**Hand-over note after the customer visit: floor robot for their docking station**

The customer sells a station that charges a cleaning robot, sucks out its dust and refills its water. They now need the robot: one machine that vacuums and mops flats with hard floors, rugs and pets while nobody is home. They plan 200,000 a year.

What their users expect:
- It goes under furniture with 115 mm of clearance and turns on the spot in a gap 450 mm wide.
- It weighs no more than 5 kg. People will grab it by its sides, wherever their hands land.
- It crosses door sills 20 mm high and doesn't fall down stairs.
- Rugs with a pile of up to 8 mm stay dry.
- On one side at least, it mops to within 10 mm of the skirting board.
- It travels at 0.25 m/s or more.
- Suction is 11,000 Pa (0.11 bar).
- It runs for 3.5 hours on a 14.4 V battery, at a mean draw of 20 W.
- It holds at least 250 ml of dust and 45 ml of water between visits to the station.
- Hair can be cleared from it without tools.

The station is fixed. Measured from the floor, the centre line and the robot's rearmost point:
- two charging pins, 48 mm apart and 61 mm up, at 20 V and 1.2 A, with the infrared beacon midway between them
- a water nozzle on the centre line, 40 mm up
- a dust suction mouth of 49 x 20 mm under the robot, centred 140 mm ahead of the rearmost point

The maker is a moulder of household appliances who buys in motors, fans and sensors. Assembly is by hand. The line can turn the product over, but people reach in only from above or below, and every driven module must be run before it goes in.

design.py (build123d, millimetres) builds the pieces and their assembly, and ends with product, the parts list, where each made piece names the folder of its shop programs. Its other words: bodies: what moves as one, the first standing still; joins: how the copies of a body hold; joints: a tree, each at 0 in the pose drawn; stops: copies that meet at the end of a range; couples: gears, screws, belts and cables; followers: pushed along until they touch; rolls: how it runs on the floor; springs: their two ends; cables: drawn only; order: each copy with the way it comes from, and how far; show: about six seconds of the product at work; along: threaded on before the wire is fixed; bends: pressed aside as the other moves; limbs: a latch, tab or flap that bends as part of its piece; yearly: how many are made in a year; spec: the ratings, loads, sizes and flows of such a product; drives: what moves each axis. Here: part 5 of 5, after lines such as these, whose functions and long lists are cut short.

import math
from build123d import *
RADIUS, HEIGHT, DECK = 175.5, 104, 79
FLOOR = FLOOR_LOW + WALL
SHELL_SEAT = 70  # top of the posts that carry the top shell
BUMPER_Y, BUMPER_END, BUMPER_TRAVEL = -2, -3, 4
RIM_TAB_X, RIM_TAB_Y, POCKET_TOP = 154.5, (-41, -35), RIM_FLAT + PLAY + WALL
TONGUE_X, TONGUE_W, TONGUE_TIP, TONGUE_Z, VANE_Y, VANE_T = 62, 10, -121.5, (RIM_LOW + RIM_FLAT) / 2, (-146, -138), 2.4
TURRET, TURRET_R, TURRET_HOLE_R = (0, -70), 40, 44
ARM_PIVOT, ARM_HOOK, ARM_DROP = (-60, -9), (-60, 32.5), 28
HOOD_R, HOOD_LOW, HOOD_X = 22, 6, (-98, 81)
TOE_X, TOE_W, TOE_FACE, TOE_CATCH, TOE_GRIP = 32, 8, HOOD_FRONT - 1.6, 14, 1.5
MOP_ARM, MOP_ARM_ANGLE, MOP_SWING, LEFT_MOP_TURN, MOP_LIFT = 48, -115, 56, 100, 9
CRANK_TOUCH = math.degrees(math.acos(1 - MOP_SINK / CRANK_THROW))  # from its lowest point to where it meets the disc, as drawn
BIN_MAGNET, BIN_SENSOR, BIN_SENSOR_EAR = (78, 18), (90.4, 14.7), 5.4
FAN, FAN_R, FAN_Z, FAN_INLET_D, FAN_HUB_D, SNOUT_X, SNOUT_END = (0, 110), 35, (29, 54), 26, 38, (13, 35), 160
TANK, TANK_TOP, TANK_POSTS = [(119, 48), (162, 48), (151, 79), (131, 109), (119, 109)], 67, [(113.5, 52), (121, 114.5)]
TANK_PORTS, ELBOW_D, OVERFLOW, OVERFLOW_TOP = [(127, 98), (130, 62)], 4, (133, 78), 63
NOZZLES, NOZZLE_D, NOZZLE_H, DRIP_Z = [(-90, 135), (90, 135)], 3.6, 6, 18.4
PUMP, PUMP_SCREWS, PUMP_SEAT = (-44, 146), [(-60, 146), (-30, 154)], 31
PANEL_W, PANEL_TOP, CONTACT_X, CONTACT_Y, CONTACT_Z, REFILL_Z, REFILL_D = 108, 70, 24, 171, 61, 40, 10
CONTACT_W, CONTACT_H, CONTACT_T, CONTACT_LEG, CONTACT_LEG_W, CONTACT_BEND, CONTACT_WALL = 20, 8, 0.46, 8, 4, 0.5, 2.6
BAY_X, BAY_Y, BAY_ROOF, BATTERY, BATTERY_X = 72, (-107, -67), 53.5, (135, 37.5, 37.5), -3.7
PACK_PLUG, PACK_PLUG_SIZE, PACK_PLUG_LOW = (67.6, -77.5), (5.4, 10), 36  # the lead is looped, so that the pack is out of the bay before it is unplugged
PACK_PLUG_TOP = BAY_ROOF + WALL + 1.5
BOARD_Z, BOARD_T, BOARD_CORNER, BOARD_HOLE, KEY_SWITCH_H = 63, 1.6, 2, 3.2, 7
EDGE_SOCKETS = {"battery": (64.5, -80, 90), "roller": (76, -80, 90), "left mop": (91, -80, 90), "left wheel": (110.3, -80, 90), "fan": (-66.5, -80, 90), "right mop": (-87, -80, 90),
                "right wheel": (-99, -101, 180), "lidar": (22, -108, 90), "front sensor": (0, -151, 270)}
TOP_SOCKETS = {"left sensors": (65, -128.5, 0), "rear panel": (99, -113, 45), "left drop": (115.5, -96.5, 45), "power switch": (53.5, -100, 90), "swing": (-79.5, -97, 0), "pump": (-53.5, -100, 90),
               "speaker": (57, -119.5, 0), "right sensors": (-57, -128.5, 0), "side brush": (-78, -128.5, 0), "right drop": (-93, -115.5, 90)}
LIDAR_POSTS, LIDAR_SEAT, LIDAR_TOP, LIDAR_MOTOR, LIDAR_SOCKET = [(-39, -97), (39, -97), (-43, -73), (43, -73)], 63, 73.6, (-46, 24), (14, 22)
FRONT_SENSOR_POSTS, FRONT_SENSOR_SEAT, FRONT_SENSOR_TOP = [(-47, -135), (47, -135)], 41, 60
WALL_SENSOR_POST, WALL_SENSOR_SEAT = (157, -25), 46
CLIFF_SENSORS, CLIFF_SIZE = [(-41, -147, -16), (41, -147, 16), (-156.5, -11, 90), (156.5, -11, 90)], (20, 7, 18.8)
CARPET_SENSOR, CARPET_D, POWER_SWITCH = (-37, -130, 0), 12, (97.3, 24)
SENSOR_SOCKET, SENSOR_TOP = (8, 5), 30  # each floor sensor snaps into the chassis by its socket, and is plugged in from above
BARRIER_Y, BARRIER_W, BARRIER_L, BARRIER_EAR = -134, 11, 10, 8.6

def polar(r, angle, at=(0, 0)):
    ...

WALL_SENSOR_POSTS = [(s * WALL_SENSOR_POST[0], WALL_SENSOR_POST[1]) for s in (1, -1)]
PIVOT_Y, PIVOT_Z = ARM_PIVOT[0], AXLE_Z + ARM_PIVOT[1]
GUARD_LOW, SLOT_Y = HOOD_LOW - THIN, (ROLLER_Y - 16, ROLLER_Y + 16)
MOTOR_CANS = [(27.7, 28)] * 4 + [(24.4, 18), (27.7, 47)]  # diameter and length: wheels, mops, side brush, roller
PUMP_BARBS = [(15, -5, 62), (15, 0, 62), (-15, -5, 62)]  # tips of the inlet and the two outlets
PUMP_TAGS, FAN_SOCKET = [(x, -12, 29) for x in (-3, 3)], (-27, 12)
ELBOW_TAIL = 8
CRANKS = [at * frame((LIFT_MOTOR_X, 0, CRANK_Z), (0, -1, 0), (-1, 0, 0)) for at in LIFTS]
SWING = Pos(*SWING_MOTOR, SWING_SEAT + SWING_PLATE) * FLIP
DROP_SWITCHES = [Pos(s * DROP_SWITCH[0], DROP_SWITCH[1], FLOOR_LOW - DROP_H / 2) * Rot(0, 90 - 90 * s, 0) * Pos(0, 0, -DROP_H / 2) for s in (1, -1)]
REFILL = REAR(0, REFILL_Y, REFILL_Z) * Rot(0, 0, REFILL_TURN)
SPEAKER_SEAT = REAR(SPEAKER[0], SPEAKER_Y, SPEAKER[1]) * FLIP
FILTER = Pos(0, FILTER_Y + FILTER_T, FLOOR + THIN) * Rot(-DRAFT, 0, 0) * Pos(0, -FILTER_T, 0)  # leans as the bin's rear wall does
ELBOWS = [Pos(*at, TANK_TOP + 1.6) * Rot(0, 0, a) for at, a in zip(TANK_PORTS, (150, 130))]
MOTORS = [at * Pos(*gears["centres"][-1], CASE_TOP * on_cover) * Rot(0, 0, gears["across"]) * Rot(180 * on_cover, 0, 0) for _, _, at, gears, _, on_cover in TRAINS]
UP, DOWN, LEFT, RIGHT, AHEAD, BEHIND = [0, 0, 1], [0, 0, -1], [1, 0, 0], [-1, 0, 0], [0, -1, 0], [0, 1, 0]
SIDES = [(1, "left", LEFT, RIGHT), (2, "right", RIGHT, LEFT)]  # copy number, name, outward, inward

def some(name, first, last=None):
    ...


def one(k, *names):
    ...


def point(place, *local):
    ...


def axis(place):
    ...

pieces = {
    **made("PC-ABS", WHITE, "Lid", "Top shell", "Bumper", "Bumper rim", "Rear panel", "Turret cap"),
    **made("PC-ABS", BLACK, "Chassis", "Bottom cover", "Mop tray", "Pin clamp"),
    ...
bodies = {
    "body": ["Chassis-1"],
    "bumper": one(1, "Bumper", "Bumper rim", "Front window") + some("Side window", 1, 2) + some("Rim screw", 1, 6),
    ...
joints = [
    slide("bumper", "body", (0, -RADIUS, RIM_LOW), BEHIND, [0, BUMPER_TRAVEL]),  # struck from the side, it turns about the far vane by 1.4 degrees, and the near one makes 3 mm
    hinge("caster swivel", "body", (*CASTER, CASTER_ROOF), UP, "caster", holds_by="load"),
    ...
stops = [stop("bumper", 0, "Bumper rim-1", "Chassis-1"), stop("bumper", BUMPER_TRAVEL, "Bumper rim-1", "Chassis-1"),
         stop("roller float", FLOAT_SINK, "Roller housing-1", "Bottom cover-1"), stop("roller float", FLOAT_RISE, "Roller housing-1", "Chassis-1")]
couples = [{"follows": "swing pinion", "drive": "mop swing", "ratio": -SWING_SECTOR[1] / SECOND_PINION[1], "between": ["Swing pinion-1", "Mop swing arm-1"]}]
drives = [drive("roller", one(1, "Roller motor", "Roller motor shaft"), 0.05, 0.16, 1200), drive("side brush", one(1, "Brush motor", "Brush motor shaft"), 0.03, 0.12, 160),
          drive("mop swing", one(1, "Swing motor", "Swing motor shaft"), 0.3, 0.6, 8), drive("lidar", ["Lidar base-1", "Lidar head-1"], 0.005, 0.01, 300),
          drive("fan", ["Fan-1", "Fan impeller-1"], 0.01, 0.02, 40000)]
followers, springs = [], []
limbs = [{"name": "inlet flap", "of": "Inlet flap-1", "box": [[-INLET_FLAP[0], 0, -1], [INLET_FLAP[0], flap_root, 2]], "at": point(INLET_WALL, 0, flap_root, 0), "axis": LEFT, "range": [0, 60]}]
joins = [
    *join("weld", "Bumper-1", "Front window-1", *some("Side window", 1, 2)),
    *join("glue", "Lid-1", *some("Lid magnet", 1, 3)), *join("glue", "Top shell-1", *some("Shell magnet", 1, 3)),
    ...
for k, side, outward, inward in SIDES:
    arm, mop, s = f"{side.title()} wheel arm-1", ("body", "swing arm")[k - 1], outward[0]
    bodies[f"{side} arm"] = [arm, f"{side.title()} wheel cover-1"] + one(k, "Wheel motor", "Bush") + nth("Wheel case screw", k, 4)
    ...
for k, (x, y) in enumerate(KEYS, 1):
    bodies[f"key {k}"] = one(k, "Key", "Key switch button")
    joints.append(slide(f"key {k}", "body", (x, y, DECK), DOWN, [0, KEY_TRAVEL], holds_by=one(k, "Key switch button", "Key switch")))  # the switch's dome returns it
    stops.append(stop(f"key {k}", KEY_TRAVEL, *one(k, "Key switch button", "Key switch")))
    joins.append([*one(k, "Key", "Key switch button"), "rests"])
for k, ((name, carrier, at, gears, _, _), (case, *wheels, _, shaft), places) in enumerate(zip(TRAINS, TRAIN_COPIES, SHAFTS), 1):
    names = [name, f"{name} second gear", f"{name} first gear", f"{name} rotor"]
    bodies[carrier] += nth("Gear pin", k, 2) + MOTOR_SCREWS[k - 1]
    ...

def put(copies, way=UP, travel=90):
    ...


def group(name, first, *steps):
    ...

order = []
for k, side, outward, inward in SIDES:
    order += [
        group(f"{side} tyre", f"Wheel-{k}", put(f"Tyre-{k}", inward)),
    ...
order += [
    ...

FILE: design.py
    group("bin", "Dust bin-1", put(one(1, "Bin flap", "Bin magnet"), DOWN), put("Inlet flap-1"), put("@filter", axis(FILTER)), put("@bin lid")),
    group("rim", "Bumper rim-1", put(some("Bumper spring", 1, 2), BEHIND, 20)),
    group("lid", "Lid-1", put(some("Lid magnet", 1, 3), DOWN)),
    {"put": ["Chassis-1"]},
    *[{**put(f"@{side} wheel module", DOWN), "turn": {"at": [0, PIVOT_Y, PIVOT_Z], "axis": RIGHT, "angle": ARM_DROP + 4}} for _, side, _, _ in SIDES],
    put("@roller module", DOWN), put(some("Pin clamp", 1, 4), DOWN), put(some("Clamp screw", 1, 4), DOWN),
    *[put(one(k, "Drop switch", "Drop switch lever"), DOWN) for k in (1, 2)], put(some("Drop switch screw", 1, 2), DOWN),
    put([*some("Cliff sensor", 1, 4), "Carpet sensor-1"], DOWN),
    put("@rim", DOWN), put("Mop tray-1", DOWN), put(some("Tray screw", 1, 5), DOWN),
    put("@caster", DOWN), put("Stem clip-1", RIGHT, 10),
    put(some("Wheel spring", 1, 2)), put(some("Spring washer", 1, 2)), put(some("Spring screw", 1, 2)),
    put("@brush drive"), put(some("Brush drive screw", 1, 2)),
    put([*some("Bumper switch", 1, 2), "Bin sensor-1", "Pack connector-1", "Fan mount-1"]), put([*some("Bumper switch screw", 1, 2), "Bin sensor screw-1"]),
    put("Nose weight-1"), put(some("Weight screw", 1, 2)),
    put("@left mop module"), put(some("Mop drive screw", 1, 2)),
    put("@clutch"), put("@right mop module"), put("Pivot washer-1"), put("Pivot screw-1"), put("@swing drive"), put(some("Swing bracket screw", 1, 2)),
    put("@fan"), put("@duct"), put(some("Duct screw", 1, 3)),
    put("@tank"), put("Water pump-1"), put(some("Tank screw", 1, 2) + some("Pump screw", 1, 2)), put("@panel"),
    put(["Front sensor-1", *some("Wall sensor", 1, 2)]), put(some("Sensor screw", 1, 4)),
    put("@board"), put(some("Board screw", 1, 5)), put(one(1, "Lidar base", "Lidar head")), put(some("Lidar screw", 1, 4)),
    put(some("Key", 1, 3)), put("@shell"), put(some("Shell screw", 1, 10)),
    put("@bumper"), put(some("Rim screw", 1, 6), DOWN),
    put("Battery-1", DOWN), put("@cover", DOWN), put(some("Cover screw", 1, 6), DOWN),
    {"put": ["@roller brush"], "path": [[-5.3, 0, 0], [0, 0, -60]]},
    {"put": ["@guard"], "turn": {"at": [0, TOE_FACE + TOE_GRIP + 0.1, TOE_CATCH], "axis": RIGHT, "angle": 14}, "path": [[0, -TOE_GRIP, 0], [0, 0, -60]]},
    put("@brush", DOWN),
    put("@left mop plate", DOWN), put("@right mop plate", DOWN), put("@bin"), put("@lid"),
]


def cable(d, finish, *way):
    """A lead or hose through corners, each rounded to 3.6 diameters. From a corner that starts with a body's name it rides on that body, and it flexes on the run before."""
    names, corners = [c[0] if isinstance(c[0], str) else None for c in way], [Vector(*c[-3:]) for c in way]
    body, through = "body", [("body", corners[0], corners[1] - corners[0])]
    for name, before, at, after in zip(names[1:], corners, corners[1:], corners[2:]):
        into, out = (at - before).normalized(), (after - at).normalized()
        half, radius = math.radians(into.get_angle(out)) / 2, 3.6 * d
        body, reach = name or body, radius * math.tan(half)
        through.append((body, at - into * reach, into))
        if half > 0.4:
            through.append((body, at + (out - into).normalized() * radius * (1 / math.cos(half) - 1), into + out))
        through.append((body, at + out * reach, out))
    through.append((body, corners[-1], corners[-1] - corners[-2]))
    return {"d": d, "finish": finish, "through": [[on, list(at), list(heading.normalized())] for on, at, heading in through]}


def plug(name, along, out):
    """A pin of one of the board's sockets, so far along its row, and the lead's first corner, so far out of it."""
    top = BOARD_Z + BOARD_T
    if name in TOP_SOCKETS:
        x, y, turn = TOP_SOCKETS[name]
        return [(*polar(along, turn, (x, y)), top + 1 + run) for run in (0, out)]
    x, y, way = EDGE_SOCKETS[name]
    return [(*polar(along, way - 90, polar(run - 6.5, way, (x, y))), top + 2.5) for run in (0, out)]


def tag(k, side):
    """A solder tag of the k-th train's motor."""
    d, length = MOTOR_CANS[k]
    return point(MOTORS[k], side * d / 3, 0, -length - 2.4)


def hall_board(k, dy):
    """The lowest edge of a wheel motor's encoder board, which carries the motor's terminals too."""
    x, y, z = point(MOTORS[k], 0, 0, -MOTOR_CANS[k][1] - 2)
    return (x, y + dy, z - MOTOR_CANS[k][0] / 2 + 1)


def on_top(at, z, dx=0, dy=0):
    return (at[0] + dx, at[1] + dy, z)


def barb(k):
    return point(ELBOWS[k], 9, 0, 2.8)


PLUS, MINUS, LOOM, HOSE = "#c0281e plastic", "black plastic", "#d8d8d4 plastic", "#dfe6ea rubber"
SENSOR_PIN = dict(ground=-3, wall=-1.5, front_cliff=0, side_cliff=1.5, bumper=3, bin=4.5, carpet=4.5)  # a loom starts on its signal's pin, and shares the first two pins' supply
PACK_END, PACK_LEADS = BATTERY_X + BATTERY[0] / 2, [(1, LOOM, -3, -91, 28), (1.8, PLUS, 0, -94.5, 23), (1.8, MINUS, 3, -98, 19.5)]
CONTACT_TAB = (CONTACT_W / 2 - 3, CONTACT_Y - CONTACT_WALL - CONTACT_T)

# Rails: the pack gives 14.4 V (16.8 V full) through an 8 A fuse and a MOSFET that the power switch turns on; 6 A with every motor at work. A converter makes 5 V, 2 A of it for
# lidar, front sensor and amplifier, and a regulator 3.3 V, 0.6 A for controller, radio, encoders and the small sensors. The dock's 20 V, 1.2 A come over the two plates to the charger,
# which gives 1.3 A up to 16.6 V, and stops by itself when the pack's thermistor is outside 0 to 40 C, or after 6.6 h.
# Wheels, roller, mop lifts and mop swing each have a DRV8871 bridge (3.6 A peak, with its own current limit); mops, side brush and pump a MOSFET with a flyback diode (4 A) and a resettable fuse.
# Pulses bring the rail down to the motors' 12 V. The limits hold the wheels to 1.4 A and the roller to 2.9 A, and shunts tell the controller when roller, mops or side brush stall.
# Fan and lidar have drivers of their own and take a PWM line. Encoders share the plug of their motor; drop switches and bin sensor go to inputs with pull-ups. There are no brakes.
cables = [
    cable(4, HOSE, point(REFILL, -11, 0, -11), (11, 164.1, 55), (60, 124, 69), (116, 104, 71.4), barb(0)),  # hoses: refill, suction, and one to each nozzle
    cable(4, HOSE, on_top(TANK_PORTS[1], TANK_TOP + 1.6 - ELBOW_TAIL), on_top(TANK_PORTS[1], FLOOR + 3)),
    cable(4, HOSE, barb(1), (98, 101, 71.4), (18, 148, 55), (-24, 141, 62), point(Pos(*PUMP), *PUMP_BARBS[0])),
    cable(4, HOSE, point(Pos(*PUMP), *PUMP_BARBS[1]), (-19, 146, 62), (-4, 164, 65), (68, 133, 66), (90, 135, 50), on_top(NOZZLES[1], FLOOR + NOZZLE_H)),
    cable(4, HOSE, point(Pos(*PUMP), *PUMP_BARBS[2]), (-67, 141, 62), (-90, 135, 38), on_top(NOZZLES[0], FLOOR + NOZZLE_H)),
    *[cable(d, finish, on_top(PACK_PLUG, PACK_PLUG_LOW, dy=dy), on_top(PACK_PLUG, low, dy=dy), (PACK_PLUG[0], y, low), (PACK_PLUG[0], y, 42), (PACK_END, y, 48)) for d, finish, dy, y, low in PACK_LEADS],  # the pack's own leads
    cable(1.8, PLUS, *plug("battery", 3, 11), on_top(PACK_PLUG, PACK_PLUG_TOP)),  # battery and its thermistor
    cable(1, LOOM, *plug("battery", 0, 10), on_top(PACK_PLUG, PACK_PLUG_TOP, dy=-3)),
    cable(1.8, MINUS, *plug("battery", -3, 9.5), on_top(PACK_PLUG, PACK_PLUG_TOP, dy=3)),
    cable(1.8, PLUS, *plug("left wheel", 4, 9.5), ("left arm", 95, -61, 29), hall_board(0, 2)),  # wheels and drop switches
    cable(1.8, LOOM, *plug("left wheel", -2, 10), ("left arm", 100, -66, 32), hall_board(0, -2)),
    cable(1.8, PLUS, *plug("right wheel", 4, 11), ("right arm", -102, -68, 32), hall_board(1, -2)),
    cable(1.8, LOOM, *plug("right wheel", -2, 10.5), ("right arm", -97, -56, 26), hall_board(1, 2)),
    cable(1, LOOM, *plug("left drop", -0.75, 6), (122, -105, 67), (112, -77, 34), (110, -73, 15), point(DROP_SWITCHES[0], 0, -5, 2.9)),
    cable(1, MINUS, *plug("left drop", 0.75, 6), (126, -102, 66), (106, -71, 22), point(DROP_SWITCHES[0], -5, -5, 2.9)),
    cable(1, LOOM, *plug("right drop", -0.75, 5.5), (-101, -109, 67), (-106, -78, 46), (-112, -74, 15), point(DROP_SWITCHES[1], 0, -5, 2.9)),
    cable(1, MINUS, *plug("right drop", 0.75, 8), (-114, -84, 62), (-110, -72, 19), point(DROP_SWITCHES[1], -5, -5, 2.9)),
    cable(2.8, PLUS, *plug("fan", 2.5, 9.5), (-93, 21, 70), (-29, 116, 63), on_top(FAN, FAN_Z[1] + 2, FAN_SOCKET[0], FAN_SOCKET[1] - 3)),  # fan and pump
    cable(1.8, LOOM, *plug("fan", -5, 13), (-93, 19, 62), (-29, 123, 63), on_top(FAN, FAN_Z[1] + 2, FAN_SOCKET[0], FAN_SOCKET[1] + 3)),
    cable(1.2, PLUS, *plug("pump", -0.75, 6.5), (-74, -55, 71), (-91, 28, 54), (-45, 100, 50), point(Pos(*PUMP), *PUMP_TAGS[0])),
    cable(1.2, MINUS, *plug("pump", 0.75, 5.5), (-63, -70, 72), (-97, 20, 71), (-51, 89, 60), point(Pos(*PUMP), *PUMP_TAGS[1])),
    cable(1.5, PLUS, *plug("roller", 1.25, 12.5), ("roller housing", 26, -56, 55), tag(5, -1)),  # roller and side brush
    cable(1.5, MINUS, *plug("roller", -1.25, 11), ("roller housing", 29, -57, 53), tag(5, 1)),
    cable(1.2, PLUS, *plug("side brush", -0.75, 6.5), (-78, -140, 68), (-78, -135, 61), tag(4, 1)),
    cable(1.2, MINUS, *plug("side brush", 0.75, 8), (-91, -133, 67), tag(4, -1)),
    cable(1.3, PLUS, *plug("right mop", 7, 34), (-90, 16, 65), ("swing arm", -87, 57, 68), tag(3, -1)),  # mops, their lifts and the swing; the right motor's leads are crossed, so the pads counter-rotate
    cable(1.3, MINUS, *plug("right mop", 5, 10.5), (-90, 49, 57), ("swing arm", -107, 81, 71.5), tag(3, 1)),
    cable(1.5, PLUS, *plug("right mop", 2, 39.5), (-90, 14, 59), ("swing arm", -88, 55, 64), point(CRANKS[1], 3, 5, -26.5)),
    cable(1.8, LOOM, *plug("right mop", -4, 51.5), (-92, 15, 64), ("swing arm", -86, 57, 65), point(CRANKS[1], -3, 5, -26.5)),
    cable(1.5, PLUS, *plug("swing", -3, 6.5), (-89, -6, 66), point(SWING, 2.5, 6, -26.5)),
    cable(1.8, LOOM, *plug("swing", 1.5, 7), point(SWING, -2.5, 6, -26.5)),
    cable(1.3, PLUS, *plug("left mop", 7, 21.5), (104, 29, 65), tag(2, 1)),
    cable(1.3, MINUS, *plug("left mop", 5, 9.5), (102, -26, 62), (79, 66, 72.5), tag(2, -1)),
    cable(1.5, PLUS, *plug("left mop", 2, 9.5), (99, -60, 58), (104, 73, 55), point(CRANKS[0], 3, 5, -26.5)),
    cable(1.8, LOOM, *plug("left mop", -4, 9.5), (99, -61, 61), (103, 73, 57), point(CRANKS[0], -3, 5, -26.5)),
    cable(1.5, PLUS, *plug("rear panel", -3, 6.5), (104, -48, 70), (83, 41, 62), (55, 71, 47), (CONTACT_X + CONTACT_TAB[0], CONTACT_TAB[1], CONTACT_Z)),  # charging plates and dock receiver
    cable(1.5, MINUS, *plug("rear panel", 0, 6.5), (116, -88, 72), (86, 31, 65), (10, 143, 60), (-CONTACT_X + CONTACT_TAB[0], CONTACT_TAB[1], CONTACT_Z)),
    cable(1.6, LOOM, *plug("rear panel", 3, 6), (104, -50, 72), (86, 30, 67), (0, CONTACT_Y - 6, CONTACT_Z)),
    cable(1.5, PLUS, *plug("lidar", 1.3, 9.5), (23, -101, 62), (17, -50, 56), on_top(TURRET, LIDAR_SEAT - 5, LIDAR_SOCKET[0] + 2, LIDAR_SOCKET[1])),  # lidar and front sensor
    cable(1.5, LOOM, *plug("lidar", -1.3, 9.5), (21, -101, 62), (14, -50, 56), on_top(TURRET, LIDAR_SEAT - 5, LIDAR_SOCKET[0] - 2, LIDAR_SOCKET[1])),
    cable(1.8, LOOM, *plug("front sensor", 0, 9.5), (20, -153, 63), (22, -154, FRONT_SENSOR_TOP)),

    cable(1.4, LOOM, *plug("left sensors", SENSOR_PIN["wall"], 7.5), (118, -104, 72), (150, -68, 54), on_top(WALL_SENSOR_POSTS[0], WALL_SENSOR_SEAT + 5, dy=-18)),  # wall, cliff, bumper, bin and carpet sensors
    cable(1.4, LOOM, *plug("left sensors", SENSOR_PIN["side_cliff"], 8), (101, -123, 66), (134, -81, 49), (150, -69, 48), (163, -27, 38), on_top(CLIFF_SENSORS[3], 35), on_top(CLIFF_SENSORS[3], SENSOR_TOP)),
    cable(1.4, LOOM, *plug("left sensors", SENSOR_PIN["front_cliff"], 8), (66, -141, 68), on_top(CLIFF_SENSORS[1], 33), on_top(CLIFF_SENSORS[1], SENSOR_TOP)),
    cable(1, LOOM, *plug("left sensors", SENSOR_PIN["bumper"], 6), (66, -138, 67), (TONGUE_X + 3, BARRIER_Y + 3.5, POCKET_TOP + 6)),
    cable(1, MINUS, *plug("left sensors", SENSOR_PIN["ground"], 5), (68, -140, 68), (TONGUE_X - 3, BARRIER_Y + 3.5, POCKET_TOP + 6)),
    cable(1.4, LOOM, *plug("left sensors", SENSOR_PIN["bin"], 5.5), (82, -87, 71), (109, -40, 67), on_top(BIN_SENSOR, 36), on_top(BIN_SENSOR, FLOOR + 6)),
    cable(1.4, LOOM, *plug("right sensors", SENSOR_PIN["wall"], 6), (-101, -109, 69), (-150, -69, 51), on_top(WALL_SENSOR_POSTS[1], WALL_SENSOR_SEAT + 5, dy=-18)),
    cable(1.4, LOOM, *plug("right sensors", SENSOR_PIN["side_cliff"], 7.5), (-97, -115, 71), (-150, -69, 49), (-164, -25, 38), on_top(CLIFF_SENSORS[2], 35), on_top(CLIFF_SENSORS[2], SENSOR_TOP)),
    cable(1.4, LOOM, *plug("right sensors", SENSOR_PIN["front_cliff"], 8.5), (-62, -145, 65), on_top(CLIFF_SENSORS[0], 33), on_top(CLIFF_SENSORS[0], SENSOR_TOP)),
    cable(1, LOOM, *plug("right sensors", SENSOR_PIN["bumper"], 8), (-67, -136, 68), (-TONGUE_X - 3, BARRIER_Y + 3.5, POCKET_TOP + 6)),
    cable(1, MINUS, *plug("right sensors", SENSOR_PIN["ground"], 7), (-67, -138, 65), (-TONGUE_X + 3, BARRIER_Y + 3.5, POCKET_TOP + 6)),
    cable(1.4, LOOM, *plug("right sensors", SENSOR_PIN["carpet"], 7.5), (-62, -150, 65), on_top(CARPET_SENSOR, 39), on_top(CARPET_SENSOR, SENSOR_TOP)),
    cable(1, PLUS, *plug("speaker", -0.75, 7), (115, -82, 73), (84, 35, 69), (5, 151, 61), point(SPEAKER_SEAT, 9, -3, 3.2)),  # speaker and power switch
    cable(1, MINUS, *plug("speaker", 0.75, 5.5), (102, -54, 72), (102, 11, 38), (-1, 154, 68), point(SPEAKER_SEAT, 9, 3, 3.2)),
    cable(1, PLUS, *plug("power switch", -0.75, 5.5), (98, -55, 72), (99, -7, 50), on_top(POWER_SWITCH, SHELL_SEAT - 13, 1.8)),
    cable(1, MINUS, *plug("power switch", 0.75, 5.5), (102, -48, 72.5), (85, -14, 72), on_top(POWER_SWITCH, SHELL_SEAT - 13, -1.8)),
]


def cleaning(turns):
    return {"left mop": 360 * turns, "right mop": -360 * turns, "side brush": 360 * turns, "roller": 720 * turns, "lidar": 360 * turns, "fan": 1080 * turns}


product = {
    "name": "Robot vacuum cleaner and mop",
    "yearly": 200000,
    "pieces": pieces,
    "bodies": bodies,
    "joins": joins,
    "joints": joints,
    "stops": stops,
    "couples": couples,
    "followers": followers,
    "bends": [[tuft, other] for tuft in some("Tuft", 1, 3) for other in ("Roller blades-1", "Bristle row-1", "Bristle row-2", "Roller housing-1", "Roller guard-1", "Guard lip-1")]
    + [[row, comb] for row in some("Bristle row", 1, 2) for comb in some("Comb", 1, 2)] + [["Throat gasket-1", "Dust bin-1"]],
    "limbs": limbs,
    "springs": springs,
    "drives": drives,
    "rolls": {"along": AHEAD, "wheels": [["left wheel", "Tyre-1"], ["right wheel", "Tyre-2"], ["caster wheel", "Caster wheel-1"]]},
    "cables": cables,
    "order": order,
    "show": [{"move": {"roll": 250, "mop swing": MOP_SWING, **cleaning(2)}, "seconds": 1.5, "steady": True},
             {"move": {"roll": 500, "mop swing": 0, **cleaning(4)}, "seconds": 1.5, "steady": True},
             {"move": {"bumper": BUMPER_TRAVEL, "left lift crank": 180 - CRANK_TOUCH, "right lift crank": 180 - CRANK_TOUCH, "lidar": 1800}, "seconds": 0.75},
             {"move": {"roll": 300, "bumper": 0, "lidar": 2160}, "seconds": 0.75}],
    "spec": {"size": [351, 353, HEIGHT], "grams": 4100, "volts": 14.4, "watts": 20, "run_hours": 3.5,
             "flows": [{"of": "air", "bar": 0.11, "in": [0, SLOT_Y[1] - 2, HOOD_LOW], "out": [sum(SNOUT_X) / 2, SNOUT_END - 2, sum(FAN_Z) / 2], "open": {"inlet flap": 60}}]},
}
